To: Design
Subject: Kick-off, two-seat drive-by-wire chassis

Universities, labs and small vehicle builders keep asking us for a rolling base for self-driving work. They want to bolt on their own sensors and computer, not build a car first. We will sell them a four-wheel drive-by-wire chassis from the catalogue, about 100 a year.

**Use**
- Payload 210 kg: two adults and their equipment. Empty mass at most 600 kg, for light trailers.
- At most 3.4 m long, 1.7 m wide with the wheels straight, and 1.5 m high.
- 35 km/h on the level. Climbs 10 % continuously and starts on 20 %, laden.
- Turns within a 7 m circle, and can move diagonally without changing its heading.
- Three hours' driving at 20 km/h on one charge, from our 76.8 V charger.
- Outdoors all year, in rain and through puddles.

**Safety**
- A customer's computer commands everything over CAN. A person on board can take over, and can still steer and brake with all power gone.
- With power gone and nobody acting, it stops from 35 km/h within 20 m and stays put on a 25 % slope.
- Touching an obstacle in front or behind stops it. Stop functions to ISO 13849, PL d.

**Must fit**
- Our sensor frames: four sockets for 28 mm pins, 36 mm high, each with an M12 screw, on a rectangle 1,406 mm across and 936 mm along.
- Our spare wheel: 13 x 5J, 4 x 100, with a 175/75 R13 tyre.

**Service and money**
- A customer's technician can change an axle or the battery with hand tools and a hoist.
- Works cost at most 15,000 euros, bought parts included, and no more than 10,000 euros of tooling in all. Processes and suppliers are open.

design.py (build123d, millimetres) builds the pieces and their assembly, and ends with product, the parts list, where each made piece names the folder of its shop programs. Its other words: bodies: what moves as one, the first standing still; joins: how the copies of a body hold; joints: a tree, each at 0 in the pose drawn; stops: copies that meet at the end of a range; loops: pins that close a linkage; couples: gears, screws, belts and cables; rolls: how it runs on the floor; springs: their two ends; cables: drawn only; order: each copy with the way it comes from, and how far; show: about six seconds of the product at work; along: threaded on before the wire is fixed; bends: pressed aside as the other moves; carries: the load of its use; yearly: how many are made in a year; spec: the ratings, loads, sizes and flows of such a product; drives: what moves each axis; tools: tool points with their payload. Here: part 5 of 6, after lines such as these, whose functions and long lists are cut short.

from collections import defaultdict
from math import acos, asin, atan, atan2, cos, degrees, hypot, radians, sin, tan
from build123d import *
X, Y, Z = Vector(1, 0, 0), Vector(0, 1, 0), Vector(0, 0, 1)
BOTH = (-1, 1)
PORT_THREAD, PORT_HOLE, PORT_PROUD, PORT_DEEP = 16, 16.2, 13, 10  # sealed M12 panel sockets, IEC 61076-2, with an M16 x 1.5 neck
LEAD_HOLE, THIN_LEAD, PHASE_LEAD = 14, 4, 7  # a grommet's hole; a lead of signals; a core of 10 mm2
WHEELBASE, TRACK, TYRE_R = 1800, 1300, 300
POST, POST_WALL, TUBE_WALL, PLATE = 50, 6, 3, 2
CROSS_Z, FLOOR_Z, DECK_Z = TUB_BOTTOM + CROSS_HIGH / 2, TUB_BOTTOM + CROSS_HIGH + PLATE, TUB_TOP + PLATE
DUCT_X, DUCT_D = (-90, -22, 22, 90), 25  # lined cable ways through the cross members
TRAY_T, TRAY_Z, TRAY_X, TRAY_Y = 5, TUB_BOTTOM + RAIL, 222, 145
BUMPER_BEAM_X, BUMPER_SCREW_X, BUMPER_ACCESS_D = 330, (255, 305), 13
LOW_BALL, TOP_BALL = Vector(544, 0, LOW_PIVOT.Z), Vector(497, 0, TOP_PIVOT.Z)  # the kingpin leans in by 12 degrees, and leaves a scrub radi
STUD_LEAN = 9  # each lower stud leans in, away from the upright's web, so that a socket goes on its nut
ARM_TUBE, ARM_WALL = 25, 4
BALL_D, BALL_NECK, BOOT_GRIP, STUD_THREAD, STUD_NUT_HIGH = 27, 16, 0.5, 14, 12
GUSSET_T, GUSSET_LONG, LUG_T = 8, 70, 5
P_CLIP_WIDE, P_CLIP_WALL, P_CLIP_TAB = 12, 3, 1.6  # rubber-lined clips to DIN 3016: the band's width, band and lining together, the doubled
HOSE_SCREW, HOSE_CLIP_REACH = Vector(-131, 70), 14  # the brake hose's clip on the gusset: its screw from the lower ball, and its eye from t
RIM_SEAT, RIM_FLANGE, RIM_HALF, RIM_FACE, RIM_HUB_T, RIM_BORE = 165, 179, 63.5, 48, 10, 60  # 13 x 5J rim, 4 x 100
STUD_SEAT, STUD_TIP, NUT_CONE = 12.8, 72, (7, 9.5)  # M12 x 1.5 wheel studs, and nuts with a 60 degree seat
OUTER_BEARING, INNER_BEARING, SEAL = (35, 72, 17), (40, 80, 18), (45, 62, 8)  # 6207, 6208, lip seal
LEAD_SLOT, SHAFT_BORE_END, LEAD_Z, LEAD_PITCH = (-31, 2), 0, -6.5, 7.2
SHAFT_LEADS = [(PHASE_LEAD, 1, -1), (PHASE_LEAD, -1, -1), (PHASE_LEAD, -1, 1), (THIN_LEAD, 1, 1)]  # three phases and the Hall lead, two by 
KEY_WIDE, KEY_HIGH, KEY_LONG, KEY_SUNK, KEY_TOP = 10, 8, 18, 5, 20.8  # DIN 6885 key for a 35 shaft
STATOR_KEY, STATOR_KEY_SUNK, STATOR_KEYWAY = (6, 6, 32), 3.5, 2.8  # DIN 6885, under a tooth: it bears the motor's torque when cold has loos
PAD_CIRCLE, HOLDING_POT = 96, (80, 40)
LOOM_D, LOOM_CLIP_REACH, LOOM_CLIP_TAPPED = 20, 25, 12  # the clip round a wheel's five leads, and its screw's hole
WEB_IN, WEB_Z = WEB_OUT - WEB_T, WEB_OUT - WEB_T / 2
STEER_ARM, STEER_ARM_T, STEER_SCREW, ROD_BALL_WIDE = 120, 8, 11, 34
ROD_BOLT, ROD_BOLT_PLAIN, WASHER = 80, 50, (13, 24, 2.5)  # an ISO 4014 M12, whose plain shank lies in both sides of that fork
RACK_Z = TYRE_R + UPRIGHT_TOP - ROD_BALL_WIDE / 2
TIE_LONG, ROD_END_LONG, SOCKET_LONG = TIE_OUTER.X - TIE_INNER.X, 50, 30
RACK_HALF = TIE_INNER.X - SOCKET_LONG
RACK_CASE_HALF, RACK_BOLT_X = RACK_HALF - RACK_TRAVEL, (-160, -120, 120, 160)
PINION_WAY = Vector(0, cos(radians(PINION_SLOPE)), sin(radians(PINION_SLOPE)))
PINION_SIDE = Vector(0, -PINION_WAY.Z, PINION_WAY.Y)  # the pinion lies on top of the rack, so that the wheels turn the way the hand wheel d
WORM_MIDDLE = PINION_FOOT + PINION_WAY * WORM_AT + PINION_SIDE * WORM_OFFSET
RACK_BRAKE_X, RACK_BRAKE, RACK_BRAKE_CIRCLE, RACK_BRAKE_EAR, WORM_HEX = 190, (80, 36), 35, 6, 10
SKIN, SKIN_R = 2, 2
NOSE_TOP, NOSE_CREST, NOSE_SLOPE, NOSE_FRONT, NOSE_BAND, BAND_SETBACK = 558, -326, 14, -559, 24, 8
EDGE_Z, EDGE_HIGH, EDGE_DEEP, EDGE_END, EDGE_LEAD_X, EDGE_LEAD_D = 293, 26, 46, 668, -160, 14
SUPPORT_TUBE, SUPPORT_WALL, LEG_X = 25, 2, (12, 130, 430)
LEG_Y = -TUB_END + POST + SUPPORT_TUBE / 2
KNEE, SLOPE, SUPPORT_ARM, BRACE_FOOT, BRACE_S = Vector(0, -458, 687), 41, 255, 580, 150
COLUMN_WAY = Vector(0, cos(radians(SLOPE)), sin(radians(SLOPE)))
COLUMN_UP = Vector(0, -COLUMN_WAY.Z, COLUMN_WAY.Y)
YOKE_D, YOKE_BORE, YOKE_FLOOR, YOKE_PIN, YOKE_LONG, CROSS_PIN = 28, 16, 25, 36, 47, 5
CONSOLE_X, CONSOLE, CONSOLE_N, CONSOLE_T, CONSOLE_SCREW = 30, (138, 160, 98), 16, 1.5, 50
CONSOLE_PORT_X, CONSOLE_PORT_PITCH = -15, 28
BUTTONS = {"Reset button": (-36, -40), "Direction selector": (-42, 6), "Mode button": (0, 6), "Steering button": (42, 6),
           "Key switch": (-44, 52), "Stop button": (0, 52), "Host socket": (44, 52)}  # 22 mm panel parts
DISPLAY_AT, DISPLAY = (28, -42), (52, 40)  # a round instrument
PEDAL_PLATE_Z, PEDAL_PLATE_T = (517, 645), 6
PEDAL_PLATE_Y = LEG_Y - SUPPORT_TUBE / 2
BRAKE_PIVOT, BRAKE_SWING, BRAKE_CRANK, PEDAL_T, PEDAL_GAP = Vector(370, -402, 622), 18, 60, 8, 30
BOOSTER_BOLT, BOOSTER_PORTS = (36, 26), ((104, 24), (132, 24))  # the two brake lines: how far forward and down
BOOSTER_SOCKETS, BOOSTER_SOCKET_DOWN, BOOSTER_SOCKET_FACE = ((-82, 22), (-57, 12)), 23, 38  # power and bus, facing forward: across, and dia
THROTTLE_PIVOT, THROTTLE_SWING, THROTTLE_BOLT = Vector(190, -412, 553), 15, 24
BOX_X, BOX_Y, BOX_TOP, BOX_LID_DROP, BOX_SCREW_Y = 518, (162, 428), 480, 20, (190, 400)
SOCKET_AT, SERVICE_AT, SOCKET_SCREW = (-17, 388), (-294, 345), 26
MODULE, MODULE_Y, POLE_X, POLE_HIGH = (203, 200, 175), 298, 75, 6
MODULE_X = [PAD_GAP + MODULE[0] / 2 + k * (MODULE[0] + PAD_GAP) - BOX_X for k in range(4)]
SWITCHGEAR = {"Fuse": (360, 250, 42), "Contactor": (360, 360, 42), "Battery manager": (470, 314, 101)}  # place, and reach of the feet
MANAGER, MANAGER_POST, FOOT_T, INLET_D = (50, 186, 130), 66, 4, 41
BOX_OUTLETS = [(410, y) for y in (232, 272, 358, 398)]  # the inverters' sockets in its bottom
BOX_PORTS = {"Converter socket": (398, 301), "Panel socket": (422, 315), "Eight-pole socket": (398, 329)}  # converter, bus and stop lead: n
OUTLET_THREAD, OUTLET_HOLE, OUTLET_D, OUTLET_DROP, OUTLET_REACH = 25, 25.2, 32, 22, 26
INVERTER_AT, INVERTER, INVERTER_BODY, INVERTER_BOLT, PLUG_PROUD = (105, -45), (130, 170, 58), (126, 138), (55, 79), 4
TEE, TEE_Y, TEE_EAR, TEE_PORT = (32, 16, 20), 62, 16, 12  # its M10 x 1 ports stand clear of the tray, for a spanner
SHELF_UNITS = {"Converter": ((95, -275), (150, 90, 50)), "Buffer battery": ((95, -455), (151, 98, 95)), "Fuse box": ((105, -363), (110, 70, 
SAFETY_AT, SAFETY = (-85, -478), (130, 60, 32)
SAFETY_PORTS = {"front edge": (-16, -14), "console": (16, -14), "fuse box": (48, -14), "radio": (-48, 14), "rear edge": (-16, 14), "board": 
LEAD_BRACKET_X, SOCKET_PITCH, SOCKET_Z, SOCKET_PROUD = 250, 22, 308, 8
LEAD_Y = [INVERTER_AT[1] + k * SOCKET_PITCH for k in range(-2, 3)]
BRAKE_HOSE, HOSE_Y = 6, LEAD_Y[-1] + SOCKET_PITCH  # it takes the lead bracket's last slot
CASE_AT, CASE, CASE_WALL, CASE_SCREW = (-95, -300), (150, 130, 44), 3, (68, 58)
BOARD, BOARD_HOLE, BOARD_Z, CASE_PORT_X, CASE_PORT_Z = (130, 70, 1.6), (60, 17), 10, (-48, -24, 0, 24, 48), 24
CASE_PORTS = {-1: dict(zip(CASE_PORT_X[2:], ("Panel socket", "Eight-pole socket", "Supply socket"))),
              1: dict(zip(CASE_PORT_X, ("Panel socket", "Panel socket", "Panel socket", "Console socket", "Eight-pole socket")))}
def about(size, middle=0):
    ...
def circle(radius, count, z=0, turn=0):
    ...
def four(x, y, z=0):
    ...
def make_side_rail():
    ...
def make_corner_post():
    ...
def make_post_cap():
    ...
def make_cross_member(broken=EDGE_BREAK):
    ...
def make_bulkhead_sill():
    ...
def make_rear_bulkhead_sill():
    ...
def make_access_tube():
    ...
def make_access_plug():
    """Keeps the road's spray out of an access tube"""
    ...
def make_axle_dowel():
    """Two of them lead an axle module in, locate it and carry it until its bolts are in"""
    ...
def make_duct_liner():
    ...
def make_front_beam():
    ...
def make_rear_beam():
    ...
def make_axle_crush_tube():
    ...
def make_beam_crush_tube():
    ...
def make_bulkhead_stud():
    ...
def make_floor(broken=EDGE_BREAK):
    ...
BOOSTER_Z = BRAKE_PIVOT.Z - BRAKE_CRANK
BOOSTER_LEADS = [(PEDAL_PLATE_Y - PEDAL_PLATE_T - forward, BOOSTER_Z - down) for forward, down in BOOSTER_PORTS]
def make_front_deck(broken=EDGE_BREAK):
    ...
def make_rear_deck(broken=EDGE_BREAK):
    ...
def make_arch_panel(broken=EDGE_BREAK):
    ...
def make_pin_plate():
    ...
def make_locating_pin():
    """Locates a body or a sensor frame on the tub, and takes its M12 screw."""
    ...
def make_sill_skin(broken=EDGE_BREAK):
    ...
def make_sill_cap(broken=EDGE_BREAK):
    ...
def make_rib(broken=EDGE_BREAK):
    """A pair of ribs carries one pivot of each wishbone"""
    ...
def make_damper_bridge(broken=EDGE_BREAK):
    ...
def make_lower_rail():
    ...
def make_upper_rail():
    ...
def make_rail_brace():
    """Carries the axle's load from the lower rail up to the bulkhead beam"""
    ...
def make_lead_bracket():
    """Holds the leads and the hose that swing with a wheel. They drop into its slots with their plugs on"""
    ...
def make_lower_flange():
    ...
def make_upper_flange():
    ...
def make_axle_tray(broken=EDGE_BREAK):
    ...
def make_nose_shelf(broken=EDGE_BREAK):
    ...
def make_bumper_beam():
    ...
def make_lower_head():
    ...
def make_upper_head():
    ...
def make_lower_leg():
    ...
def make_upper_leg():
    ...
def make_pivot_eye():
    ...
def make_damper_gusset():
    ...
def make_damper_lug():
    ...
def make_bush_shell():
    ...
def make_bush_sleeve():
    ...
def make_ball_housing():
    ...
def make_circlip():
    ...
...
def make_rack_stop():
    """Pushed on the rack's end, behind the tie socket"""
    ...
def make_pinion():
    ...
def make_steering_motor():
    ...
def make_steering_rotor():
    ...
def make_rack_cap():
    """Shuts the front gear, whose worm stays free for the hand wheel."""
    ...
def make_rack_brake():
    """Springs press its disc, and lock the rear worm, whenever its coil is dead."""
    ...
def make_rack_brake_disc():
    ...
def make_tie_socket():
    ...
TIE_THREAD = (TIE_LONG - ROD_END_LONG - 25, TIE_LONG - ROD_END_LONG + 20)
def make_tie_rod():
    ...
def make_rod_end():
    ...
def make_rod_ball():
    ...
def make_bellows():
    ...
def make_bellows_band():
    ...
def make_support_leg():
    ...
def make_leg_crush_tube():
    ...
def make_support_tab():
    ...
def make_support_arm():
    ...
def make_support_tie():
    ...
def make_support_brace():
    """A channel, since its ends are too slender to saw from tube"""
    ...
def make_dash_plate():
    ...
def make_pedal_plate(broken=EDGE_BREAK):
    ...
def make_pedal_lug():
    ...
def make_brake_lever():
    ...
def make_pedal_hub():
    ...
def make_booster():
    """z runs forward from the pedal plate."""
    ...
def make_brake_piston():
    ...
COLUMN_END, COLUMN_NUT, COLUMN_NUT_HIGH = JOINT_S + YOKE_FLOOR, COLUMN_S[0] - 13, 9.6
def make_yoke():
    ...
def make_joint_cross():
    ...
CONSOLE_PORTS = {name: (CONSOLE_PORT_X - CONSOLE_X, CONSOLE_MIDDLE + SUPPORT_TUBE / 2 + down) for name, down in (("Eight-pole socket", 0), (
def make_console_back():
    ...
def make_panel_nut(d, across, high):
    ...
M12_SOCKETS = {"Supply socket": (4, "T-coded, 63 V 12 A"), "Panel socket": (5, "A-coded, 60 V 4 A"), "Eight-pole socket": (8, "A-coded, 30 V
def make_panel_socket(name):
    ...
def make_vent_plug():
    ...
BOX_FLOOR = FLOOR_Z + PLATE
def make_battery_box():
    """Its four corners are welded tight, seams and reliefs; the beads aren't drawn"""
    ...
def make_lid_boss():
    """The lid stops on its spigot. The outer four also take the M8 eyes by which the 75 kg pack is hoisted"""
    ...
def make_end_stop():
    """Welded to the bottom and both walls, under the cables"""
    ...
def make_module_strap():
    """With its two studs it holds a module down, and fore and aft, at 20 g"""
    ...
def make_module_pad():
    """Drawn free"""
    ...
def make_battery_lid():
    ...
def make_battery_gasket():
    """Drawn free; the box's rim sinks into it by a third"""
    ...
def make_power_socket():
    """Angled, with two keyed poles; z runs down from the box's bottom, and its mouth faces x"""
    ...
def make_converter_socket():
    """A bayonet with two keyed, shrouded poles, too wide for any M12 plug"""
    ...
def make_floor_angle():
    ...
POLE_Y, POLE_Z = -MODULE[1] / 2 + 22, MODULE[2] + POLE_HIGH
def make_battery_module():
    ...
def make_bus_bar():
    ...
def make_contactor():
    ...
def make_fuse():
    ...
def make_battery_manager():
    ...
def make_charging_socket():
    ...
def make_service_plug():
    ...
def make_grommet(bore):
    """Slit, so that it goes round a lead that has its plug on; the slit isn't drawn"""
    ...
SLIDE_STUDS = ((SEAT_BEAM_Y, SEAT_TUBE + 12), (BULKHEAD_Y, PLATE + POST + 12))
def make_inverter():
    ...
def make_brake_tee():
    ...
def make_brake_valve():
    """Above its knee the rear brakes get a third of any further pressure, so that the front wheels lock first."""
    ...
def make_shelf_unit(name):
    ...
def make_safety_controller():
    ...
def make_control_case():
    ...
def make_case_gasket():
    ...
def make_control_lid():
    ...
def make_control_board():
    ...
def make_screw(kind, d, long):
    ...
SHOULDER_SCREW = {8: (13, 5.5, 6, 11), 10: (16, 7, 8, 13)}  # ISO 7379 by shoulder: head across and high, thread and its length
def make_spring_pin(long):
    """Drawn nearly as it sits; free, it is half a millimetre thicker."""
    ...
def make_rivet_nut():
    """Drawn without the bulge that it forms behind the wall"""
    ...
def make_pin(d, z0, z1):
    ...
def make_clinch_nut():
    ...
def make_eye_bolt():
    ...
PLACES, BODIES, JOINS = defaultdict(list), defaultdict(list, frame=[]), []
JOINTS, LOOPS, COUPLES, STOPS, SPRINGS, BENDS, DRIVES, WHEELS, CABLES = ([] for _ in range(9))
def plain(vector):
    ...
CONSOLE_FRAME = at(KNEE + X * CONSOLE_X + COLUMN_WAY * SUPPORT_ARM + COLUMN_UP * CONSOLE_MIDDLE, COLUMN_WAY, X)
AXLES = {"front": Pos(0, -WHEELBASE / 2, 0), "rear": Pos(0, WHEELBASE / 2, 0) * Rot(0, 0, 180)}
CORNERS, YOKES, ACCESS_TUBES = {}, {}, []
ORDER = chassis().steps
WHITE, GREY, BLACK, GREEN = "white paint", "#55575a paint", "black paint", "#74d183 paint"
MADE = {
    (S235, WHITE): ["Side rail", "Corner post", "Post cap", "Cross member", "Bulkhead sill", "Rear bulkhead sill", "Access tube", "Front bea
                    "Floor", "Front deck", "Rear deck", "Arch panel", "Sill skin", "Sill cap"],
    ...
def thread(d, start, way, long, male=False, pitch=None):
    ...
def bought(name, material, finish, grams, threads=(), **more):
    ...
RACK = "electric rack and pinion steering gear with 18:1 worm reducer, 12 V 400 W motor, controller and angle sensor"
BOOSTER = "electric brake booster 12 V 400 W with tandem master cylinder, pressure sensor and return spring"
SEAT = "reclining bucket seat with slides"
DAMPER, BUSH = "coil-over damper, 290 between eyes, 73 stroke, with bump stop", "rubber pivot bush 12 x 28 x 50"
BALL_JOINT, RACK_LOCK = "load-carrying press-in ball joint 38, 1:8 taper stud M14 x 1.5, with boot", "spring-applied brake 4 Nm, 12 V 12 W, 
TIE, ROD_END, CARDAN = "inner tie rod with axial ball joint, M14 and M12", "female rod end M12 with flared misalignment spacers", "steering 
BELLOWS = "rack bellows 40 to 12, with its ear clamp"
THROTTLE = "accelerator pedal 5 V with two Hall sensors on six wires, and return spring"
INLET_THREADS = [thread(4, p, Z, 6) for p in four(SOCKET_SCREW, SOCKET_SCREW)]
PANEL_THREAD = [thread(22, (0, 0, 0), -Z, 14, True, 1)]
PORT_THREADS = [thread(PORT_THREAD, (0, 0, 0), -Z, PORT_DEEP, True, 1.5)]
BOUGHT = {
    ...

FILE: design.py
    "Wheel stud": bought("knurled wheel stud M12 x 1.5 x 44", "steel", "steel", 50, [thread(12, (0, 0, STUD_TIP), -Z, STUD_TIP - RIM_FACE, True, 1.5)]),
    "Wheel nut": bought("closed wheel nut M12 x 1.5, 60 degree seat", "steel", GREEN, 30, [thread(12, (0, 0, -CONE_DEEP), Z, CONE_DEEP + 16.5, False, 1.5)]),
    "Bush shell": bought(BUSH, "steel", "zinc steel", 55), "Bush sleeve": bought(BUSH, "steel", "zinc steel", 50),
    "Ball housing": bought(BALL_JOINT, "steel", "blackened steel", 200), **{name: bought(BALL_JOINT, "rubber CR", "black rubber", 3) for name in ("Ball boot", "Lower ball boot")},
    "Ball stud": bought(BALL_JOINT, "steel", "steel", 160, [thread(STUD_THREAD, (0, 0, STUD_END), -Z, STUD_END - TAPER_END, True, 1.5)]),
    "Stud nut": bought("all-metal flanged lock nut M14 x 1.5, 12 high", "steel", "zinc steel", 22, [thread(STUD_THREAD, (0, 0, 0), Z, STUD_NUT_HIGH, False, 1.5)]),
    "Circlip": bought("circlip DIN 471 38 x 1.75", "spring steel", "blackened steel", 6, flexible=True),
    "Damper body": bought(DAMPER, "steel", "blackened steel", 800, [thread(DAMPER_D, (0, 0, -48), -Z, 50, True, 1.5)]), "Damper rod": bought(DAMPER, "steel", "chrome", 450),
    "Bump stop": bought(DAMPER, "foam", "#d9c98a rubber", 25),
    "Spring collar": bought("spring collar M44 x 1.5", "aluminium", "aluminium", 60, [thread(DAMPER_D, (0, 0, 7), -Z, 12, False, 1.5)]),
    "Collar lock ring": bought("lock ring M44 x 1.5", "aluminium", "aluminium", 15, [thread(DAMPER_D, (0, 0, 6), -Z, 6, False, 1.5)]),
    "Rack housing": bought(RACK, "aluminium", "aluminium", 2200, [*(thread(8, (x, 0, TRAY_Z + TRAY_T - RACK_Z), Z, 18) for x in RACK_BOLT_X), *(thread(4, p, -X, 8) for p in RACK_BRAKE_TAPPED)]),
    "Rack cap": bought("blanking cap 80 for the steering gear, with seal", "aluminium", "aluminium", 80),
    "Rack brake": bought(RACK_LOCK, "steel", "zinc steel", 750), "Rack brake disc": bought(RACK_LOCK, "steel", "steel", 80),
    "Rack bar": bought(RACK, "steel", "steel", 1400, [thread(14, (side * RACK_HALF, 0, 0), X * -side, 22) for side in BOTH]),
    "Pinion": bought(RACK, "steel", "steel", 600), "Steering motor": bought(RACK, "steel", BLACK, 2100), "Steering rotor": bought(RACK, "steel", "steel", 750),
    "Tie socket": bought(TIE, "steel", "blackened steel", 170, [thread(14, (0, 0, -SOCKET_LONG), -Z, 16, True)]),
    "Tie rod": bought(TIE, "steel", "blackened steel", 200, [thread(12, (0, 0, TIE_THREAD[1]), -Z, TIE_THREAD[1] - TIE_THREAD[0], True)]),
    "Rod end": bought(ROD_END, "steel", "zinc steel", 95, [thread(12, (-ROD_END_LONG, 0, 0), X, 24)]), "Rod ball": bought(ROD_END, "steel", "steel", 40),
    "Rod bolt": bought(f"hexagon bolt ISO 4014 M12 x {ROD_BOLT}, 10.9", "steel", "zinc steel", 86, [thread(12, (0, 0, -ROD_BOLT), Z, ROD_BOLT - ROD_BOLT_PLAIN, True)]),
    "Bellows": bought(BELLOWS, "rubber CR", "black rubber", 40), "Bellows band": bought(BELLOWS, "stainless steel 304", "stainless steel", 5),
    "Brake tee": bought("brake line tee M10 x 1", "brass", "brass", 80),
    "Brake valve": bought("brake proportioning valve M10 x 1, one inlet and two outlets, knee 25 bar, slope 0.33", "brass", "brass", 110),
    "Yoke": bought(CARDAN, "steel", "chrome", 120), "Joint cross": bought(CARDAN, "steel", "steel", 35),
    "Column nut": bought("self-locking bearing nut GUK M20 x 1", "steel", "steel", 25, [thread(20, (0, 0, 0), Z, COLUMN_NUT_HIGH, False, 1)]),
    "Hand wheel": bought("three-spoke steering wheel 250, six holes on 70", "aluminium", "black plastic", 850),
    "Brake booster": bought(BOOSTER, "aluminium", "chrome", 3400, [thread(6, p, Z, 12) for p in four(*BOOSTER_BOLT)]), "Brake piston": bought(BOOSTER, "steel", "steel", 250),
    "Pedal bush": bought("flanged plain bush 10 x 14 x 10", "acetal", "white plastic", 2),
    "Accelerator case": bought(THROTTLE, "PA6-GF30", "black plastic", 160, [thread(6, (PEDAL_PLATE_Y - THROTTLE_PIVOT.Y, end * THROTTLE_BOLT, 0), X, 11) for end in BOTH]),
    "Accelerator lever": bought(THROTTLE, "PA6-GF30", "black plastic", 90),
    "Stop button": bought("emergency stop button 22 mm, two break contacts, 12 V 6 A", "PA6", "red plastic", 50, PANEL_THREAD),
    "Key switch": bought("key switch 22 mm, 12 V 6 A", "PA6", "black plastic", 55, PANEL_THREAD),
    **{name: bought("push button 22 mm, 12 V", "PA6", finish, 35, PANEL_THREAD) for name, finish in (("Mode button", "black plastic"), ("Steering button", "black plastic"), ("Reset button", "blue plastic"))},
    "Direction selector": bought("selector switch 22 mm, three latching positions, two make contacts, 12 V", "PA6", "black plastic", 45, PANEL_THREAD),
    "Display": bought("round CAN display 52 mm, 12 V, IP67, with buzzer and 120 ohm end", "ABS", "black plastic", 90, [thread(DISPLAY[0], (0, 0, 0), -Z, 16, True, 1.5)]),
    "Display nut": bought("spin-lock nut for a 52 mm instrument", "PA6", "black plastic", 8, [thread(DISPLAY[0], (0, 0, 0), Z, 8, False, 1.5)]),
    "Host socket": bought("panel socket 22 mm, five poles, for the CAN lead of the user's computer", "PA6", "black plastic", 30, PANEL_THREAD),
    "Panel nut": bought("panel nut M22 x 1", "brass", "nickel", 6, [thread(22, (0, 0, 0), Z, 4, False, 1)]),
    **{name: bought(f"panel socket M12, {poles} poles, {rating}, IP67, with O-ring and flying leads", "brass", "nickel", 18, PORT_THREADS) for name, (poles, rating) in M12_SOCKETS.items()},
    "Converter socket": bought("keyed two-pole bayonet panel socket 250 V 20 A, IP67, touch-proof, with O-ring", "PA6", "orange plastic", 14, PORT_THREADS),
    "Vent plug": bought("membrane vent M16 x 1.5, IP67, with O-ring", "PA6", "black plastic", 4, PORT_THREADS),
    "Port nut": bought("panel nut M16 x 1.5", "brass", "nickel", 3, [thread(PORT_THREAD, (0, 0, 0), Z, 3, False, 1.5)]),
    "Power socket": bought("keyed angled two-pole panel socket 150 V 100 A, IP67, touch-proof, with O-ring", "PA6", "orange plastic", 70, [thread(OUTLET_THREAD, (0, 0, 0), -Z, PORT_DEEP, True, 1.5)]),
    "Power socket nut": bought("panel nut M25 x 1.5", "brass", "nickel", 9, [thread(OUTLET_THREAD, (0, 0, 0), Z, 4, False, 1.5)]),
    "Safety edge": bought("contact safety edge on its rail, with 8k2 end resistor, cut and mitred to order", "aluminium", "black rubber", 1700,
                          [thread(6, (side * x, NOSE_FRONT - SKIN, EDGE_Z), -Y, 15) for side in BOTH for x in BUMPER_SCREW_X]),
    "Finger cup": bought("oval flush pull 47 x 35", "ABS", "black plastic", 9),
    "Eye bolt": bought("eye bolt M6 x 10", "stainless steel 304", "stainless steel", 22, [thread(6, (0, 0, 0), -Z, 10, True)]),
    "Battery module": bought("LiFePO4 battery module 6S, 19.2 V 100 Ah, 200 A and 450 A for 10 s, with thermistor", "ABS V0", "#27548a plastic", 13500, [thread(6, (side * POLE_X, POLE_Y, POLE_Z), -Z, 12) for side in BOTH]),
    "Fuse": bought("fuse 125 V 250 A in its holder", "PBT", "black plastic", 150),
    "Contactor": bought("DC contactor 250 A, 500 A for 10 s, 12 V coil, with precharge and mirror contact", "PBT", "black plastic", 450),
    "Battery manager": bought("battery management and protection unit 24S, 250 A, 450 A for 10 s, with four outlets fused at 80 A and one at 16 A, "
                              "charge relay with 40 A fuse and interlock contact, insulation monitor and CAN", "aluminium", "aluminium", 950),
    "Charging socket": bought("flanged seven-pole charging socket 100 V 32 A, touch-proof, with pilot contact and gasket", "zinc", "nickel", 210, INLET_THREADS),
    "Service plug": bought("service disconnect switch 250 A, 500 A for 10 s, with gasket", "PBT", "black plastic", 190, INLET_THREADS),
    "Grommet": bought("slit cable grommet 14 for 7", "rubber EPDM", "black rubber", 2), "Case grommet": bought("slit cable grommet 14 for 4 to 5", "rubber EPDM", "black rubber", 2),
    "Hose grommet": bought("slit cable grommet 14 for 6", "rubber EPDM", "black rubber", 2),
    "Access plug": bought("blanking plug for a bore of 22", "rubber EPDM", "black rubber", 3),
    "Duct liner": bought("PVC conduit 25, 54 long", "PVC", "black plastic", 8),
    "Case gasket": bought("self-adhesive EPDM foam strip 3 x 2", "foam", "black rubber", 1),
    "Battery gasket": bought("self-adhesive EPDM foam strip 8 x 3", "foam", "black rubber", 10),
    "Module pad": bought("self-adhesive EPDM foam strip 40 x 3, 180 long", "foam", "black rubber", 4),
    "Sealing screw M8x16": bought("button screw M8 x 16, A2, with a captive O-ring under its head", "stainless steel 304", "stainless steel", 9, [thread(8, (0, 0, 0), -Z, 16, True)]),
    "Rivet nut": bought("flat-head rivet nut M5", "steel", "zinc steel", 2, [thread(5, (0, 0, -4), -Z, 7)]),
    **{f"Spring pin {CROSS_PIN}x{long}": bought(f"slotted spring pin ISO 8752 {CROSS_PIN} x {long}", "spring steel", "blackened steel", long / 10) for long in (YOKE_D, 36)},
    **{f"Shoulder screw {d}x{long}": bought(f"shoulder screw ISO 7379 {d} x {long}", "steel", "blackened steel", grams, [thread(SHOULDER_SCREW[d][2], (0, 0, -long), -Z, SHOULDER_SCREW[d][3], True)])
       for d, long, grams in ((8, 16, 13), (10, 40, 38))},
    "Clinch stud": {"bought": "STUD M6x16"}, "Clinch nut": {"bought": "CLINCH M5"},
    "Inverter": bought("motor inverter 72 V, 50 A, 150 A peak, with CAN, a 12 V brake coil output, and safe torque off when that 12 V fails", "aluminium", "#2f7a3c paint", 1700),
    "Converter": bought("DC-DC converter 72 V to 13.8 V 50 A, with input fuse", "aluminium", "aluminium", 1100),
    "Buffer battery": bought("AGM lead battery 12 V 12 Ah, 180 A for 5 s, for float charge at 13.8 V, in its holder", "ABS V0", "black plastic", 4100),
    "Fuse box": bought("sealed fuse and relay box 12 V, six ways, four of them behind two 120 A relays in series, each with a mirror contact", "PBT", "black plastic", 400),
    "Radio receiver": bought("remote control receiver 12 V with two monitored stop contacts and CAN", "ABS", "black plastic", 60),
    "Safety controller": bought("configurable safety controller for vehicles, 12 V, IP67, PL d: two-channel inputs with test pulses, two 8k2 edge inputs, three 1 A safety outputs, "
                                "feedback loop, monitored reset and timed override", "PBT", "yellow plastic", 380),
    "Seat cushion": bought(SEAT, "steel", "#232323 leather", 5500), "Seat back": bought(SEAT, "steel", "#232323 leather", 6000),
    "Recliner": bought(SEAT, "steel", BLACK, 600), "Recliner knob": bought(SEAT, "PA6", "black plastic", 90),
    "Seat slide": bought(SEAT, "steel", "zinc steel", 950, [thread(8, (0, y, -long), Z, 20, True) for y, long in SLIDE_STUDS]), "Slide bar": bought(SEAT, "steel", BLACK, 160),
}
STANDARDS = {"Cap screw": "ISO4762", "Button screw": "ISO7380", "Bolt": "ISO4017", "Tapping screw": "TAPPING", "Lock nut": "ISO7040", "Thin nut": "ISO4035", "Washer": "ISO7089"}
PIECES = {name: {"folder": name.lower().replace(" ", "_"), "material": material, "finish": finish} for (material, finish), names in MADE.items() for name in names} | BOUGHT
PIECES |= {name: {"bought": STANDARDS[name.rpartition(" ")[0]] + " " + name.rpartition(" ")[2]} for name in PLACES if name not in PIECES}


def springing(front, rear):
    return {corner + " suspension": front if corner.startswith("front") else rear for corner in CORNERS}


def copies(name, piece):
    return [piece.moved(place) for place in PLACES[name]]


# ---------------------------------------------------------------- cables and brake lines

# Ties hold them to the frame every 250 and behind each plug; the ties and the plugs aren't drawn
BEND = 3.5  # radius in diameters
ORANGE, RED, SHEATH, SIGNAL, PIPE = "orange rubber", "red rubber", "black rubber", "grey rubber", "steel"


def run(d, points, frame=Location(), body="frame"):
    """Straight lengths between the points, with a bend at each corner."""
    points = [(frame * Pos(Vector(p))).position for p in points]
    ways = [(b - a).normalized() for a, b in zip(points, points[1:])]
    through = [(points[0], ways[0])]
    for corner, a, b in zip(points[1:], ways, ways[1:]):
        half = radians(a.get_angle(b)) / 2
        crown = [(corner + (b - a).normalized() * BEND * d * (1 / cos(half) - 1), (a + b).normalized())] if half > 0.4 else []
        through += [(corner - a * BEND * d * tan(half), a), *crown, (corner + b * BEND * d * tan(half), b)]
    return [[body, plain(p), plain(way)] for p, way in [*through, (points[-1], ways[-1])]]


def cable(d, finish, points, frame=Location()):
    CABLES.append({"d": d, "finish": finish, "through": run(d, points, frame)})


def pair(d, points, across):
    """Plus and minus, side by side."""
    points = [Vector(p) for p in points]
    ways = [(b - a).normalized() for a, b in zip(points, points[1:])]
    for side in BOTH:
        offset = across * side * (d / 2 + 0.2)
        lane = [points[0] + offset]
        for corner, a, b in zip(points[1:], ways, ways[1:]):
            offset -= a * (offset.dot(a + b) / a.dot(a + b))
            lane.append(corner + offset)
            offset -= b * offset.dot(b)
        cable(d, ORANGE, [*lane, points[-1] + offset])


def on(axle, *points):
    return [(AXLES[axle] * Pos(Vector(p))).position for p in points]


SHELF_TOP = TRAY_Z + TRAY_T
PLUG_X = INVERTER_AT[0] + INVERTER_BODY[0] / 2 + SOCKET_PROUD
PLUG_Y, PLUG_FRONT = (INVERTER_AT[1] + side * (INVERTER_BODY[1] / 2 + PLUG_PROUD) for side in (1, -1))
PIPE_Z, SIGNAL_Z, POWER_Z, FUSED_Z, LINK_Z, DUCT_MOUTH, LANE_END = SHELF_TOP + TEE_PORT, SHELF_TOP + CASE_PORT_Z, 306, 316, 325, 360, 250
DUCT_TOP, UNDER_FLOOR = CROSS_Z + 7, CROSS_Z + 12
HOP_Z, OVER_Z = 352, 368  # the safety controller's leads, over the units on the shelf
STEER_PLUG = Vector(0, STEER_ARM + WORM_MIDDLE.Y, RACK_Z + WORM_MIDDLE.Z)
POST_X_FACE, POST_Z = SWITCHGEAR["Battery manager"][0] - MANAGER[0] / 2 - SOCKET_PROUD, BOX_FLOOR + MANAGER_POST


# Service loops, as they hang at mid travel with the wheel straight ahead; y runs toward the tub. Only the clips and the bracket hold them
LOOM_LOOP = [((465, -145, 360), 0.1), ((395, -155, 320), 0.3), ((320, -75, 300), 0.7)]  # its middle line, and how far the leads have fanned out to their slots
LOOM_SPREAD = 1.7  # they lie looser there than in the clip
HOSE_LOOPS = [(460, 110, 300), (400, 165, 260)], [(380, -10, 240), (325, -5, 295)]  # from the caliper to the lower arm, and from there to the bracket
HOSE_ELBOW, HOSE_ELBOW_TURN, HOSE_ELBOW_LEG = 20, 40, 9  # the hose's steel end, which points toward the shaft and down
COIL_EXIT, COIL_LANE = (24 - PAD_CIRCLE, TYRE_R - 22), 8  # the holding brake's lead leaves the pot on the kingpin's side, and joins the four from the shaft

def corner_cables(corner, frame, tub):
    """The five leads are tied into one loom, which hangs in a loop from its clip to the bracket. The hose has a loop on each side of its clip on the lower arm."""
    def lay(d, finish, *stretches):
        """Each stretch is a body and the points that it holds. A lone point lies in a free loop, which sways with that body."""
        lines, through = [[Vector(p.X, p.Y * tub, p.Z) for p in map(Vector, points)] for _, *points in stretches], []
        for k, ((body, *_), line) in enumerate(zip(stretches, lines)):
            through += run(d, line, frame, body) if line[1:] else run(d, [line[0], line[0] + lines[k + 1][0] - lines[k - 1][-1]], frame, body)[:1]
        CABLES.append({"d": d, "finish": finish, "through": through})

    upright, lower, half, pot, mouth = corner + " upright", corner + " lower arm", LEAD_PITCH / 2, TRACK / 2 + POT_BACK, LEAD_BRACKET_X + 2 * PLATE
    elbow = Vector(pot - LOOM_D / 2 - P_CLIP_WALL, 0, TYRE_R)
    middle = [elbow + LOOM_CLIP, *(Vector(p) for p, _ in LOOM_LOOP), Vector(mouth, INVERTER_AT[1], SOCKET_Z)]
    lanes = [(THIN_LEAD, SHEATH, Y * -COIL_LANE), *((d, ORANGE if d == PHASE_LEAD else SIGNAL, Vector(0, toward, up) * half) for d, up, toward in SHAFT_LEADS)]
    for (d, finish, lane), y in zip(lanes, LEAD_Y):
        out, up = lane.dot(LOOM_WAYS[0]), lane.dot(LOOM_UPS[0])  # its place in the loom
        turn = elbow + X * out + lane
        knee = elbow + X * out + LOOM_KNEE + (LOOM_UPS[0] + LOOM_UPS[1]).normalized() * up
        clip = elbow + X * out + LOOM_CLIP + LOOM_WAYS[1] * P_CLIP_WIDE / 2 + LOOM_UPS[1] * up
        if finish == SHEATH:
            start = Vector(pot, *COIL_EXIT)
            first = [start, start - X * 18, turn + LOOM_WAYS[0] * 10]
        else:
            hub = Vector(TRACK / 2 + LEAD_Z - lane.Z, lane.Y, turn.Z)
            first = [(hub.X, hub.Y, TYRE_R + 56), hub, turn]
        loop = [p + (b - a).cross(Z).normalized() * (fan * (y - INVERTER_AT[1]) - (1 - fan) * LOOM_SPREAD * out) + Z * LOOM_SPREAD * up
                for a, p, b, (_, fan) in zip(middle, middle[1:], middle[2:], LOOM_LOOP)]
        lay(d, finish, (upright, *first, knee, clip), *((lower, p) for p in loop), ("frame", (mouth, y, SOCKET_Z), (PLUG_X, y, SOCKET_Z)))
    port = Vector(TRACK / 2 + WEB_IN - 8, PAD_CIRCLE, PIPE_Z)
    knee, way = port - X * HOSE_ELBOW_LEG, (-X).rotate(Axis.Z, HOSE_ELBOW).rotate(Axis.X, HOSE_ELBOW_TURN)
    eye = LOW_BALL + HOSE_SCREW + Vector(-HOSE_CLIP_REACH, 0, ARM_TUBE / 2 + GUSSET_T + P_CLIP_WALL + BRAKE_HOSE / 2)
    to_tee = [(mouth, HOSE_Y, SOCKET_Z), (TRAY_X + 10, HOSE_Y, SOCKET_Z), (TRAY_X - 30, TEE_Y, PIPE_Z), (TEE[0] / 2, TEE_Y, PIPE_Z)]
    lay(BRAKE_HOSE, SHEATH, (upright, port, knee, knee + way * HOSE_ELBOW_LEG), *zip((upright, lower), HOSE_LOOPS[0]),
        (lower, *(eye - Y * end for end in about(P_CLIP_WIDE))), *((lower, p) for p in HOSE_LOOPS[1]), ("frame", *to_tee))


def battery_cables():
    pole_y, pole_z, inlet_y = MODULE_Y + POLE_Y, BOX_FLOOR + POLE_Z + 5, BOX_Y[0] + 13
    minus, plus = MODULE_X[0] - POLE_X, MODULE_X[-1] + POLE_X
    (x, fuse_y, _), (_, contactor_y, _), (manager_x, manager_y, _) = SWITCHGEAR.values()
    front, back, side = manager_y - MANAGER[1] / 2, manager_y + MANAGER[1] / 2, manager_x - MANAGER[0] / 2
    cable(10, ORANGE, [(minus, pole_y, pole_z), (minus, inlet_y, pole_z), (minus, inlet_y, SERVICE_AT[1]), (SERVICE_AT[0] - INLET_D / 2, inlet_y, SERVICE_AT[1])])
    cable(10, ORANGE, [(SERVICE_AT[0] + INLET_D / 2, inlet_y, SERVICE_AT[1]), (manager_x + 10, inlet_y, SERVICE_AT[1]), (manager_x + 10, front, SERVICE_AT[1])])
    cable(10, ORANGE, [(plus, pole_y, pole_z), (x, fuse_y - 20, pole_z), (x, fuse_y - 20, BOX_FLOOR + 46)])
    cable(10, ORANGE, [(x, fuse_y + 20, BOX_FLOOR + 46), (x, fuse_y + 20, 420), (x, contactor_y - 14, 420), (x, contactor_y - 14, BOX_FLOOR + 80)])
    cable(10, ORANGE, [(x, contactor_y + 14, BOX_FLOOR + 80), (x, contactor_y + 14, 455), (manager_x, manager_y, 455), (manager_x, manager_y, BOX_FLOOR + MANAGER[2])])
    cable(7, ORANGE, [(x + 8, fuse_y + 20, BOX_FLOOR + 42), (x + 33, fuse_y + 20, BOX_FLOOR + 42), (x + 33, fuse_y + 20, 385), (side, fuse_y + 20, 385)])  # ahead of the contactor
    cable(11, ORANGE, [(SOCKET_AT[0] + INLET_D / 2, inlet_y, SOCKET_AT[1]), (manager_x - 10, inlet_y, SOCKET_AT[1]), (manager_x - 10, front, SOCKET_AT[1])])
    cable(THIN_LEAD, SHEATH, [(x + 25, contactor_y + 16, 330), (side, contactor_y + 16, 330)])  # coil and mirror contact
    for k, module in enumerate(MODULE_X):  # cell taps and thermistors
        z = 400 - 10 * k
        cable(THIN_LEAD, SIGNAL, [(module, MODULE_Y + MODULE[1] / 2, z), (module, BOX_Y[1] - 12, z), (side - 55, BOX_Y[1] - 12, z), (side - 25, back - 10, z), (side, back - 10, z)])
    for (x, y), d, finish in zip(BOX_PORTS.values(), (5, THIN_LEAD, 5), (ORANGE, SIGNAL, SIGNAL)):
        cable(d, finish, [(POST_X_FACE, y, POST_Z), (x, y, POST_Z), (x, y, FLOOR_Z + PORT_DEEP)])
    feeds = [("front", DUCT_X[3]), ("front", DUCT_X[0]), ("rear", DUCT_X[3]), ("rear", DUCT_X[0])]
    for (x, y), (axle, duct) in zip(BOX_OUTLETS, feeds):  # a two-pole plug at the battery, and at the inverter single ones, which pass the ducts
        tail = on(axle, (duct, DUCT_MOUTH, CROSS_Z), (duct, LANE_END, POWER_Z), (duct, PLUG_Y, POWER_Z))
        pair(7, [(POST_X_FACE, y, POST_Z), (x, y, POST_Z), (x, y, FLOOR_Z + PORT_DEEP)], Y)
        pair(7, [(x - OUTLET_REACH, y, FLOOR_Z - OUTLET_DROP), (tail[0].X, y, CROSS_Z), *tail], Y)


def through_floor(x, z=CROSS_Z, dip=CROSS_Z - 14):
    """From the front axle to the rear one, past the leads that cross from the battery."""
    return [*on("front", (x, DUCT_MOUTH, z)), (x, 190, z), (x, 225, dip), (x, 385, dip), (x, 425, z), *on("rear", (-x, DUCT_MOUTH, z))]


def to_battery(x, z, port, aside=0):
    """From the front axle to a socket in the battery's bottom."""
    port_x, y = BOX_PORTS[port]
    mouth = FLOOR_Z - PORT_PROUD
    return [*on("front", (x, DUCT_MOUTH, z)), (x, 135, z), (x + aside, 185, UNDER_FLOOR), (x + aside, y, UNDER_FLOOR), (220, y, UNDER_FLOOR), (320, y, mouth - 22), (port_x, y, mouth - 22), (port_x, y, mouth)]


def supply_cables():
    front = AXLES["front"]
    top = {name: [Vector(x + side * size[0] / 3, y, SHELF_TOP + size[2] + 6) for side in BOTH] for name, ((x, y), size) in SHELF_UNITS.items()}
    for source, lane, z in (("Converter", 4.2, 370), ("Buffer battery", -4.2, 415)):
        for post, fuse, finish in zip(top[source], top["Fuse box"], (RED, SHEATH)):
            cable(8, finish, [post, (post.X, post.Y, z), (fuse.X, fuse.Y + lane, z), fuse + Y * lane], front)
    (_, y), size = SHELF_UNITS["Converter"]
    cable(6, ORANGE, [*on("front", (31, y + size[1] / 2, FUSED_Z), (31, 130, FUSED_Z), (DUCT_X[3], 200, FUSED_Z), (DUCT_X[3], LANE_END, FUSED_Z)), *to_battery(DUCT_X[3], DUCT_TOP, "Converter socket")])

    (x, y), size = SHELF_UNITS["Fuse box"]
    fused = lambda k, lane, z=FUSED_Z: on("front", (x - size[0] / 2, y + 26 - 13 * k, z), (lane, y + 26 - 13 * k, z))
    behind = STEER_PLUG - PINION_SIDE * 35 - X * 38
    cable(8, RED, [*fused(0, 14), *on("front", (14, 150, FUSED_Z), (30, 215, 365), (BOOSTER_PLUGS[0].X, 258, 410), (BOOSTER_PLUGS[0].X, 258, BOOSTER_PLUGS[0].Z)), BOOSTER_PLUGS[0]])
    cable(8, RED, [*fused(1, 5), *on("front", (5, 160, FUSED_Z), (34, 225, FUSED_Z), (34, 290, 272)), *through_floor(DUCT_X[2] + 4), *on("rear", behind - PINION_SIDE * 60, behind)])
    cable(6, RED, [*fused(2, -3.5), *on("front", (-3.5, 180, FUSED_Z), (DUCT_X[2] - 1, LANE_END, FUSED_Z)), *through_floor(DUCT_X[2] - 1, DUCT_TOP, CROSS_Z - 7),
                   *on("rear", (-20, 300, 305), (70, 200, LINK_Z), (70, PLUG_Y, LINK_Z))])
    cable(8, RED, [*fused(3, -12), *on("front", (-12, 56, FUSED_Z), STEER_FACE - PINION_WAY * 30 - X * 38, STEER_FACE - X * 38)])
    cable(5, RED, [*fused(4, 5, SIGNAL_Z), *on("front", (5, -430, SIGNAL_Z)), *case_port(4, -1, -430)[::-1]])
    lid, over = SHELF_TOP + size[2], 352
    cable(6, RED, [(x + 10, y + 22, lid), (x + 10, y + 22, over), (x + 10, -215, over), (x + 10, -165, LINK_Z), (x + 10, PLUG_FRONT, LINK_Z)], front)
    for frame in AXLES.values():  # the holding brakes' supply goes on to the axle's other inverter
        cable(6, RED, [(-85, PLUG_FRONT, LINK_Z), (-85, -195, LINK_Z), (85, -195, LINK_Z), (85, PLUG_FRONT, LINK_Z)], frame)
    lock = X * (RACK_BRAKE_X + RACK_BRAKE[1] / 2)
    cable(THIN_LEAD, SHEATH, [STEER_PLUG + x + PINION_WAY * out for x, out in ((X * -45, 38), (X * -45, 58), (lock, 58), (lock, RACK_BRAKE_CIRCLE - 4.5))], AXLES["rear"])


def case_port(k, end, y):
    x = CASE_AT[0] + CASE_PORT_X[k]
    return on("front", (x, CASE_AT[1] + end * (CASE[1] / 2 + PORT_PROUD), SIGNAL_Z), (x, y, SIGNAL_Z))


def to_console(x, z, behind, down):
    """Tied along the support's leg and arm. behind: from their middle; down: its socket under the first."""
    beside = LEG_X[0] - SUPPORT_TUBE / 2 - 3.7
    arm = lambda x, s, under: KNEE + X * x - COLUMN_UP * (SUPPORT_TUBE / 2 + under) + COLUMN_WAY * s
    knee = (LEG_Y + behind - arm(0, 0, behind).Y) / COLUMN_WAY.Y
    return [*on("front", (x, 330, z), (beside, 400, z)), (beside, LEG_Y + behind, z), arm(beside, knee, behind), arm(beside, 130, behind), arm(CONSOLE_PORT_X, 185, down), arm(CONSOLE_PORT_X, SUPPORT_ARM - PORT_PROUD, down)]


def stop_cables():
    """Each stop device, and each switch that it opens, has a lead of its own to the safety controller."""
    def rise(port, z):
        x, y, _ = Vector(SAFETY_AT) + SAFETY_PORTS[port]
        return on("front", (x, y, SHELF_TOP + SAFETY[2] + PORT_PROUD), (x, y, z))

    lane = lambda port, x: [*rise(port, OVER_Z), *on("front", (x, -200, OVER_Z), (x, -130, FUSED_Z), (x, 150, FUSED_Z))]
    edge, drop = (EDGE_LEAD_X, NOSE_FRONT - SKIN, EDGE_Z), SAFETY_AT[1] + SAFETY_PORTS["front edge"][1]
    cable(THIN_LEAD, SIGNAL, [*rise("front edge", HOP_Z), *on("front", (EDGE_LEAD_X, drop, HOP_Z), (EDGE_LEAD_X, drop, EDGE_Z), edge)])
    cable(THIN_LEAD, SIGNAL, [*lane("rear edge", -35), *on("front", (DUCT_X[0], 215, FUSED_Z), (DUCT_X[0], LANE_END, FUSED_Z)), *through_floor(DUCT_X[0], DUCT_TOP, UNDER_FLOOR),
                              *on("rear", (DUCT_X[3], LANE_END, FUSED_Z), (DUCT_X[3], 215, FUSED_Z), (30, 150, FUSED_Z), (30, -150, FUSED_Z), (EDGE_LEAD_X, -250, POWER_Z), (EDGE_LEAD_X, -460, EDGE_Z), edge)])
    cable(6, SIGNAL, [*lane("console", -28), *on("front", (-28, 290, FUSED_Z)), *to_console(-16, FUSED_Z, -4, 0)])
    cable(6, SIGNAL, [*lane("battery", -21), *on("front", (DUCT_X[1], LANE_END, FUSED_Z)), *to_battery(DUCT_X[1], DUCT_TOP, "Eight-pole socket", -5)])
    mouth, under = case_port(3, -1, -415)
    cable(5, SIGNAL, [*rise("board", HOP_Z), (under.X, under.Y, HOP_Z), under, mouth])
    (x, y), size = SHELF_UNITS["Radio receiver"]
    cable(THIN_LEAD, SIGNAL, [*rise("radio", HOP_Z), *on("front", (x + size[0] / 3, y, HOP_Z), (x + size[0] / 3, y, SHELF_TOP + size[2] + 6))])
    (x, y), size = SHELF_UNITS["Fuse box"]
    cable(5, SIGNAL, [*rise("fuse box", OVER_Z), *on("front", (5, drop, OVER_Z), (5, y - 22, OVER_Z), (x - 10, y - 22, OVER_Z), (x - 10, y - 22, SHELF_TOP + size[2]))])


def control_cables():
    for end, xs in CASE_PORTS.items():  # from each socket to the board
        wall, edge = CASE[1] / 2 - PORT_DEEP, BOARD[1] / 2
        for x in xs:
            cable(3, SIGNAL, [(x, end * y, z) for y, z in ((wall, CASE_PORT_Z), (wall - 5, CASE_PORT_Z), (edge + 5, BOARD_Z + 5), (edge - 5, BOARD_Z + 5))], AXLES["front"] * Pos(*CASE_AT, SHELF_TOP))
    (x, y), size = SHELF_UNITS["Radio receiver"]
    cable(5, SIGNAL, [*case_port(2, -1, y), *on("front", (x + size[0] / 2, y, SIGNAL_Z))])
    lane = lambda k, x: [*case_port(k, 1, -132 - 8 * k), *on("front", (x, -132 - 8 * k, SIGNAL_Z), (x, LANE_END, SIGNAL_Z))]
    cable(6, SIGNAL, case_port(0, 1, PLUG_FRONT))
    cable(6, SIGNAL, [*lane(1, -27), *through_floor(DUCT_X[1] - 4), *on("rear", (52, LANE_END, SIGNAL_Z), (52, PLUG_Y, SIGNAL_Z))])
    cable(6, SIGNAL, [*lane(2, -18), *to_battery(DUCT_X[1] + 4, CROSS_Z, "Panel socket")])
    cable(7, SIGNAL, [*lane(3, -8)[:-1], *to_console(-8, SIGNAL_Z, 4, CONSOLE_PORT_PITCH)])
    sensor = THROTTLE_PIVOT - Vector(23, 0, 15)
    cable(5, SIGNAL, [*lane(4, 3)[:-1], *on("front", (3, 385, SIGNAL_Z), (sensor.X, 385, SIGNAL_Z)), (sensor.X, sensor.Y, SIGNAL_Z), sensor])
    face = CONSOLE[2] + CONSOLE_T
    backs = {"Display": Vector(*DISPLAY_AT, face - DISPLAY[1]), **{name: Vector(*spot, face - 48) for name, spot in BUTTONS.items()}}
    fans = {"Console socket": ("Display", "Steering button", "Mode button", "Host socket", "Key switch", "Direction selector"), "Eight-pole socket": ("Stop button", "Reset button")}
    for (port, names), first in zip(fans.items(), (24, 18)):  # each socket's flying leads fan out in the console
        for k, (name, start) in enumerate(zip(names, circle(4.5, len(names), PORT_DEEP, -60))):
            start, end, z = Vector(start) + CONSOLE_PORTS[port], backs[name], first + 3 * k
            cable(2, SIGNAL, [start, (start.X, start.Y, z), (end.X, end.Y, z), end], CONSOLE_FRAME)

    for frame in AXLES.values():  # the bus goes on from inverter to inverter, and to the steering motor
        cable(5, SIGNAL, [(-60, PLUG_FRONT, LINK_Z), (-60, -182, LINK_Z), (60, -182, LINK_Z), (60, PLUG_FRONT, LINK_Z)], frame)
        cable(5, SIGNAL, [(-53, PLUG_Y, LINK_Z), (-53, 74, LINK_Z), STEER_FACE - PINION_WAY * 30 - X * 53, STEER_FACE - X * 53], frame)
    plug = BOOSTER_PLUGS[1]
    cable(5, SIGNAL, [*on("front", (55, PLUG_Y, LINK_Z), (55, 150, LINK_Z), (70, 205, 385), (270, 236, 430), (270, 236, 490), (plug.X, 236, plug.Z)), plug])


def brake_lines():
    ports = [(BRAKE_PIVOT.X, y, z) for y, z in BOOSTER_LEADS]
    tee = [(0, LANE_END, PIPE_Z), (0, TEE_Y + TEE[1] / 2, PIPE_Z)]
    cable(4.75, PIPE, [ports[1], (*ports[1][:2], 350), *on("front", (18, 290, 330), (14, 230, PIPE_Z), (0, 130, PIPE_Z), tee[1])])
    cable(4.75, PIPE, [ports[0], (*ports[0][:2], 335), *on("front", (70, 330, 300), (12, 325, 296), (14, 335, CROSS_Z)), *through_floor(DUCT_X[2] - 6), *on("rear", *tee)])


STEER_FACE = STEER_PLUG - PINION_WAY * 38
BOOSTER_PLUGS = [Vector(BRAKE_PIVOT.X + x, PEDAL_PLATE_Y - PEDAL_PLATE_T - BOOSTER_SOCKET_FACE, BOOSTER_Z - BOOSTER_SOCKET_DOWN) for x, _ in BOOSTER_SOCKETS]
for corner, (frame, tub) in CORNERS.items():
    corner_cables(corner, frame, tub)
battery_cables()
supply_cables()
control_cables()
stop_cables()
brake_lines()

# Supply rails
#   76.8 V, 100 Ah, 160 A at rated power and 400 A at peak, which a start asks for 4 s at most: four modules in series; plus through the 250 A fuse and the contactor, minus through the service plug,
#     both to the battery manager (35 mm2). Cell taps and thermistors: one lead a module. The rail floats, and the manager watches its insulation.
#     Ahead of the contactor the manager has the converter's outlet (10 A behind 16 A, 1.5 mm2, on with the key, on its own 250 V 20 A bayonet socket) and the charge relay (40 A, 6 mm2).
#     The charging socket is dead until its pilot finds a plug.
#   13.8 V, 50 A from the converter and 180 A more for 5 s from the buffer battery, both on the fuse box (16 mm2); all loads together take 115 A. A stop leaves this rail live.
#     Two ways are always fed: brake booster, 40 A; control board, 5 A. Four lie behind the two stop relays: each steering motor, 40 A; the holding brakes of each axle, 15 A.
#   Switched 13.8 V, 1.8 A: from the board's 3 A fuse through a transistor that the key switch turns on. It feeds the board and, each behind a self-resetting fuse of its own,
#     the safety controller with its three coils (1 A), the display, and the logic on the four bus leads.
#   5 V, 0.4 A: a switching regulator on the control board.
# Drivers and inputs
#   Hub motors, 50 A and 150 A peak: an inverter each, fed by its own pair of 10 mm2 behind 80 A; three cores of 10 mm2, and the Hall and thermistor lead, through the hollow shaft.
#   Holding brakes, 12 V 2.5 A, on when dead: that inverter's brake output, fed from the stop relays (2.5 mm2, linked on to the axle's second inverter). They are set at every halt.
#     The same feed powers the inverter's gate drivers, so no motor has torque while its brake is unfed.
#   Service brakes: two circuits from the booster, by a tee in front and a proportioning valve at the rear.
#   Steering motors and brake booster, 33 A each: their own controllers, each with two cores of 6 mm2 from the fuse box; angle, torque and pressure sensors are inside them.
#   Rear rack's brake, 12 V 1 A, on when dead: the rear steering motor's controller, which frees it only while it holds the rack itself.
#   Three CAN buses, each a line with 120 ohm at both ends, meet only in the board's controller.
#     Drive, 500 kbit/s: booster (end), front inverters with the steering motor on a stub of 150, board, rear inverters, rear steering motor (end).
#     Body, 250 kbit/s: battery manager (end), board with the radio receiver on a stub of 100, display (end).
#     Host, isolated: board (end), host socket, the user's computer (end). The board passes on only what lies within its limits, and halts if the host falls silent.
#   Accelerator (two channels, each with its own three wires and a pull-down), direction selector (a wire each for forward and reverse; neither or both is neutral), mode button (manual, radio, host)
#     and steering button (front, all four, crab): inputs of the control board, which reverses or changes the steering only at a standstill. The display shows direction and both modes.
# Stop, in two channels, by the safety controller
#   Inputs: the stop button's two break contacts and the radio's two, each on its own test pulse, so that a short between cores or to either rail is a stop; each safety edge with its 8k2 end resistor,
#     so that a cut or crushed lead is one too; the charge interlock; and the board's pulse train, which ends if its program hangs.
#   Outputs: the contactor, which cuts 76.8 V; and both stop relays, either of which cuts gate drivers, steering motors and holding brakes. Their three mirror contacts lie in its feedback loop,
#     and it starts again only when all have dropped, and the reset button is then pressed and let go.
#   A stop, a blown fuse or the key turned off thus cuts wheel and steering drives, locks the rear rack and drops the four holding brakes, whatever the board does:
#     2200 N, which stop 730 kg from 42 km/h in 22 m and hold it on a slope of 30 %. Hand wheel and pedal still work, and a live board adds the booster.
#   Backing away: while the reset button is held, for 10 s at a time, the controller passes over one pressed edge, but never a stop button, and tells the board which.
#     The board then drives only away from that edge, at 0.3 m/s; in neutral it frees the holding brakes, so that the chassis can be pushed.

if __name__ == "__main__":
    assembly = Compound(children=[
        *copies("Side rail", make_side_rail()),  # Side rail
        *copies("Cross member", make_cross_member()),  # Cross member
        *copies("Corner post", make_corner_post()),  # Corner post
        *copies("Bulkhead sill", make_bulkhead_sill()),  # Bulkhead sill
        *copies("Rear bulkhead sill", make_rear_bulkhead_sill()),  # Rear bulkhead sill
        *copies("Access tube", make_access_tube()),  # Access tube
        *copies("Access plug", make_access_plug()),  # Access plug
        *copies("Axle dowel", make_axle_dowel()),  # Axle dowel
        *copies("Floor", make_floor()),  # Floor
        *copies("Bulkhead stud", make_bulkhead_stud()),  # Bulkhead stud
        *copies("Front beam", make_front_beam()),  # Front beam
        *copies("Axle crush tube", make_axle_crush_tube()),  # Axle crush tube
        *copies("Beam crush tube", make_beam_crush_tube()),  # Beam crush tube
        *copies("Arch panel", make_arch_panel()),  # Arch panel
        *copies("Front deck", make_front_deck()),  # Front deck
        *copies("Post cap", make_post_cap()),  # Post cap
        *copies("Rear beam", make_rear_beam()),  # Rear beam
        *copies("Rear deck", make_rear_deck()),  # Rear deck
        *copies("Case grommet", make_grommet(4.7)),  # Case grommet
        *copies("Duct liner", make_duct_liner()),  # Duct liner
        *copies("Rib", make_rib()),  # Rib
        *copies("Lower rail", make_lower_rail()),  # Lower rail
        *copies("Upper rail", make_upper_rail()),  # Upper rail
        *copies("Axle tray", make_axle_tray()),  # Axle tray
        *copies("Damper bridge", make_damper_bridge()),  # Damper bridge
        *copies("Lower flange", make_lower_flange()),  # Lower flange
        *copies("Upper flange", make_upper_flange()),  # Upper flange
        *copies("Rail brace", make_rail_brace()),  # Rail brace
        *copies("Lead bracket", make_lead_bracket()),  # Lead bracket
        *copies("Bumper beam", make_bumper_beam()),  # Bumper beam
        *copies("Nose shelf", make_nose_shelf()),  # Nose shelf
        *copies("Rivet nut", make_rivet_nut()),  # Rivet nut
        *copies("Grommet", make_grommet(PHASE_LEAD)),  # Grommet
        *copies("Hose grommet", make_grommet(BRAKE_HOSE)),  # Hose grommet
        *copies("Rack housing", make_rack_housing()),  # Rack housing
        *copies("Rack bar", make_rack_bar()),  # Rack bar
        *copies("Pinion", make_pinion()),  # Pinion
        *copies("Steering motor", make_steering_motor()),  # Steering motor
        *copies("Steering rotor", make_steering_rotor()),  # Steering rotor
        *copies("Rack cap", make_rack_cap()),  # Rack cap
        *copies("Rack brake", make_rack_brake()),  # Rack brake
        *copies("Rack brake disc", make_rack_brake_disc()),  # Rack brake disc
        *copies("Inverter", make_inverter()),  # Inverter
        *copies("Brake tee", make_brake_tee()),  # Brake tee
        *copies("Brake valve", make_brake_valve()),  # Brake valve
        *copies("Tie socket", make_tie_socket()),  # Tie socket
        *copies("Rack stop", make_rack_stop()),  # Rack stop
        *copies("Tie rod", make_tie_rod()),  # Tie rod
        *copies("Bellows", make_bellows()),  # Bellows
        *copies("Bellows band", make_bellows_band()),  # Bellows band
        *copies("Rod end", make_rod_end()),  # Rod end
        *copies("Rod ball", make_rod_ball()),  # Rod ball
        *copies("Upright", make_upright()),  # Upright
        *copies("Right upright", make_right_upright()),  # Right upright
        *copies("Taper sleeve", make_taper_sleeve()),  # Taper sleeve
        *copies("Steering arm", make_steering_arm()),  # Steering arm
        *copies("Steering box", make_steering_box()),  # Steering box
        *copies("Steering cheek", make_steering_cheek()),  # Steering cheek
        *copies("Lower head", make_lower_head()),  # Lower head
        *copies("Lower leg", make_lower_leg()),  # Lower leg
        *copies("Pivot eye", make_pivot_eye()),  # Pivot eye
        *copies("Damper gusset", make_damper_gusset()),  # Damper gusset
        *copies("Damper lug", make_damper_lug()),  # Damper lug
        *copies("Bush shell", make_bush_shell()),  # Bush shell
        *copies("Bush sleeve", make_bush_sleeve()),  # Bush sleeve
        *copies("Ball housing", make_ball_housing()),  # Ball housing
        *copies("Ball stud", make_ball_stud()),  # Ball stud
        *copies("Ball boot", make_ball_boot(0)),  # Ball boot
        *copies("Lower ball boot", make_ball_boot(STUD_LEAN)),  # Lower ball boot
        *copies("Stud nut", make_stud_nut()),  # Stud nut
        *copies("Circlip", make_circlip()),  # Circlip
        *copies("Damper body", make_damper_body()),  # Damper body
        *copies("Damper rod", make_damper_rod()),  # Damper rod
        *copies("Bump stop", make_bump_stop()),  # Bump stop
        *copies("Road spring", make_road_spring()),  # Road spring
        *copies("Rear road spring", make_rear_road_spring()),  # Rear road spring
        *copies("Spring collar", make_spring_collar()),  # Spring collar
        *copies("Collar lock ring", make_collar_lock_ring()),  # Collar lock ring
        *copies("Hose clip", make_p_clip(BRAKE_HOSE, HOSE_CLIP_REACH)),  # Hose clip
        *copies("Upper head", make_upper_head()),  # Upper head
        *copies("Upper leg", make_upper_leg()),  # Upper leg
        *copies("Motor shaft", make_motor_shaft()),  # Motor shaft
        *copies("Stator carrier", make_stator_carrier()),  # Stator carrier
        *copies("Stator core", make_stator_core()),  # Stator core
        *copies("Stator winding", make_stator_winding()),  # Stator winding
        *copies("Hall board", make_hall_board()),  # Hall board

        *copies("Inner cover", make_inner_cover()),  # Inner cover
        *copies("Inner bearing outer ring", make_bearing_ring(INNER_BEARING, outer=True)),  # Inner bearing outer ring
        *copies("Inner bearing inner ring", make_bearing_ring(INNER_BEARING, outer=False)),  # Inner bearing inner ring
        *copies("Bearing clip", make_bearing_clip()),  # Bearing clip
        *copies("Shaft seal", make_shaft_seal()),  # Shaft seal
        *copies("Cover seal", make_cover_seal()),  # Cover seal
        *copies("Rotor", make_rotor()),  # Rotor
        *copies("Outer cover", make_outer_cover()),  # Outer cover
        *copies("Outer bearing outer ring", make_bearing_ring(OUTER_BEARING, outer=True)),  # Outer bearing outer ring
        *copies("Outer bearing inner ring", make_bearing_ring(OUTER_BEARING, outer=False)),  # Outer bearing inner ring
        *copies("Wheel stud", make_wheel_stud()),  # Wheel stud
        *copies("Brake disc", make_brake_disc()),  # Brake disc
        *copies("Seal sleeve", make_seal_sleeve()),  # Seal sleeve
        *copies("Key", make_key(KEY_WIDE, KEY_HIGH, KEY_LONG)),  # Key
        *copies("Stator key", make_key(*STATOR_KEY)),  # Stator key
        *copies("Axle nut", make_axle_nut()),  # Axle nut
        *copies("Lead potting", make_lead_potting()),  # Lead potting
        *copies("Caliper", make_caliper()),  # Caliper
        *copies("Holding brake", make_holding_brake()),  # Holding brake
        *copies("Loom clip", make_p_clip(LOOM_D, LOOM_CLIP_REACH)),  # Loom clip
        *copies("Yoke", make_yoke()),  # Yoke
        *copies("Joint cross", make_joint_cross()),  # Joint cross
        *copies("Spring pin 5x28", make_spring_pin(28)),  # Spring pin 5x28
        *copies("Converter", make_shelf_unit("Converter")),  # Converter
        *copies("Buffer battery", make_shelf_unit("Buffer battery")),  # Buffer battery
        *copies("Fuse box", make_shelf_unit("Fuse box")),  # Fuse box
        *copies("Radio receiver", make_shelf_unit("Radio receiver")),  # Radio receiver
        *copies("Safety controller", make_safety_controller()),  # Safety controller
        *copies("Control case", make_control_case()),  # Control case
        *copies("Panel socket", make_panel_socket("Panel socket")),  # Panel socket
        *copies("Supply socket", make_panel_socket("Supply socket")),  # Supply socket
        *copies("Eight-pole socket", make_panel_socket("Eight-pole socket")),  # Eight-pole socket
        *copies("Console socket", make_panel_socket("Console socket")),  # Console socket
        *copies("Port nut", make_panel_nut(PORT_THREAD, 19, 3)),  # Port nut
        *copies("Control board", make_control_board()),  # Control board
        *copies("Case gasket", make_case_gasket()),  # Case gasket
        *copies("Control lid", make_control_lid()),  # Control lid
        *copies("Sill skin", make_sill_skin()),  # Sill skin
        *copies("Sill cap", make_sill_cap()),  # Sill cap
        *copies("Eye bolt", make_eye_bolt()),  # Eye bolt
        *copies("Pin plate", make_pin_plate()),  # Pin plate
        *copies("Locating pin", make_locating_pin()),  # Locating pin
        *copies("Battery box", make_battery_box()),  # Battery box
        *copies("Lid boss", make_lid_boss()),  # Lid boss
        *copies("End stop", make_end_stop()),  # End stop
        *copies("Module strap", make_module_strap()),  # Module strap
        *copies("Module pad", make_module_pad()),  # Module pad
        *copies("Sealing screw M8x16", make_screw("Button screw", 8, 16)),  # Sealing screw M8x16
        *copies("Converter socket", make_converter_socket()),  # Converter socket
        *copies("Floor angle", make_floor_angle()),  # Floor angle
        *copies("Clinch stud", make_pin(6, 0, 16)),  # Clinch stud
        *copies("Clinch nut", make_clinch_nut()),  # Clinch nut
        *copies("Power socket", make_power_socket()),  # Power socket
        *copies("Power socket nut", make_panel_nut(OUTLET_THREAD, 30, 4)),  # Power socket nut
        *copies("Vent plug", make_vent_plug()),  # Vent plug
        *copies("Charging socket", make_charging_socket()),  # Charging socket
        *copies("Service plug", make_service_plug()),  # Service plug
        *copies("Battery module", make_battery_module()),  # Battery module
        *copies("Fuse", make_fuse()),  # Fuse
        *copies("Contactor", make_contactor()),  # Contactor
        *copies("Battery manager", make_battery_manager()),  # Battery manager
        *copies("Bus bar", make_bus_bar()),  # Bus bar
        *copies("Battery lid", make_battery_lid()),  # Battery lid
        *copies("Battery gasket", make_battery_gasket()),  # Battery gasket
        *copies("Support leg", make_support_leg()),  # Support leg
        *copies("Support tie", make_support_tie()),  # Support tie
        *copies("Pedal plate", make_pedal_plate()),  # Pedal plate
        *copies("Pedal lug", make_pedal_lug()),  # Pedal lug
        *copies("Leg crush tube", make_leg_crush_tube()),  # Leg crush tube
        *copies("Support arm", make_support_arm()),  # Support arm
        *copies("Support brace", make_support_brace()),  # Support brace
        *copies("Support tab", make_support_tab()),  # Support tab
        *copies("Dash plate", make_dash_plate()),  # Dash plate
        *copies("Console back", make_console_back()),  # Console back
        *copies("Brake booster", make_booster()),  # Brake booster
        *copies("Brake piston", make_brake_piston()),  # Brake piston
        *copies("Brake lever", make_brake_lever()),  # Brake lever
        *copies("Pedal hub", make_pedal_hub()),  # Pedal hub
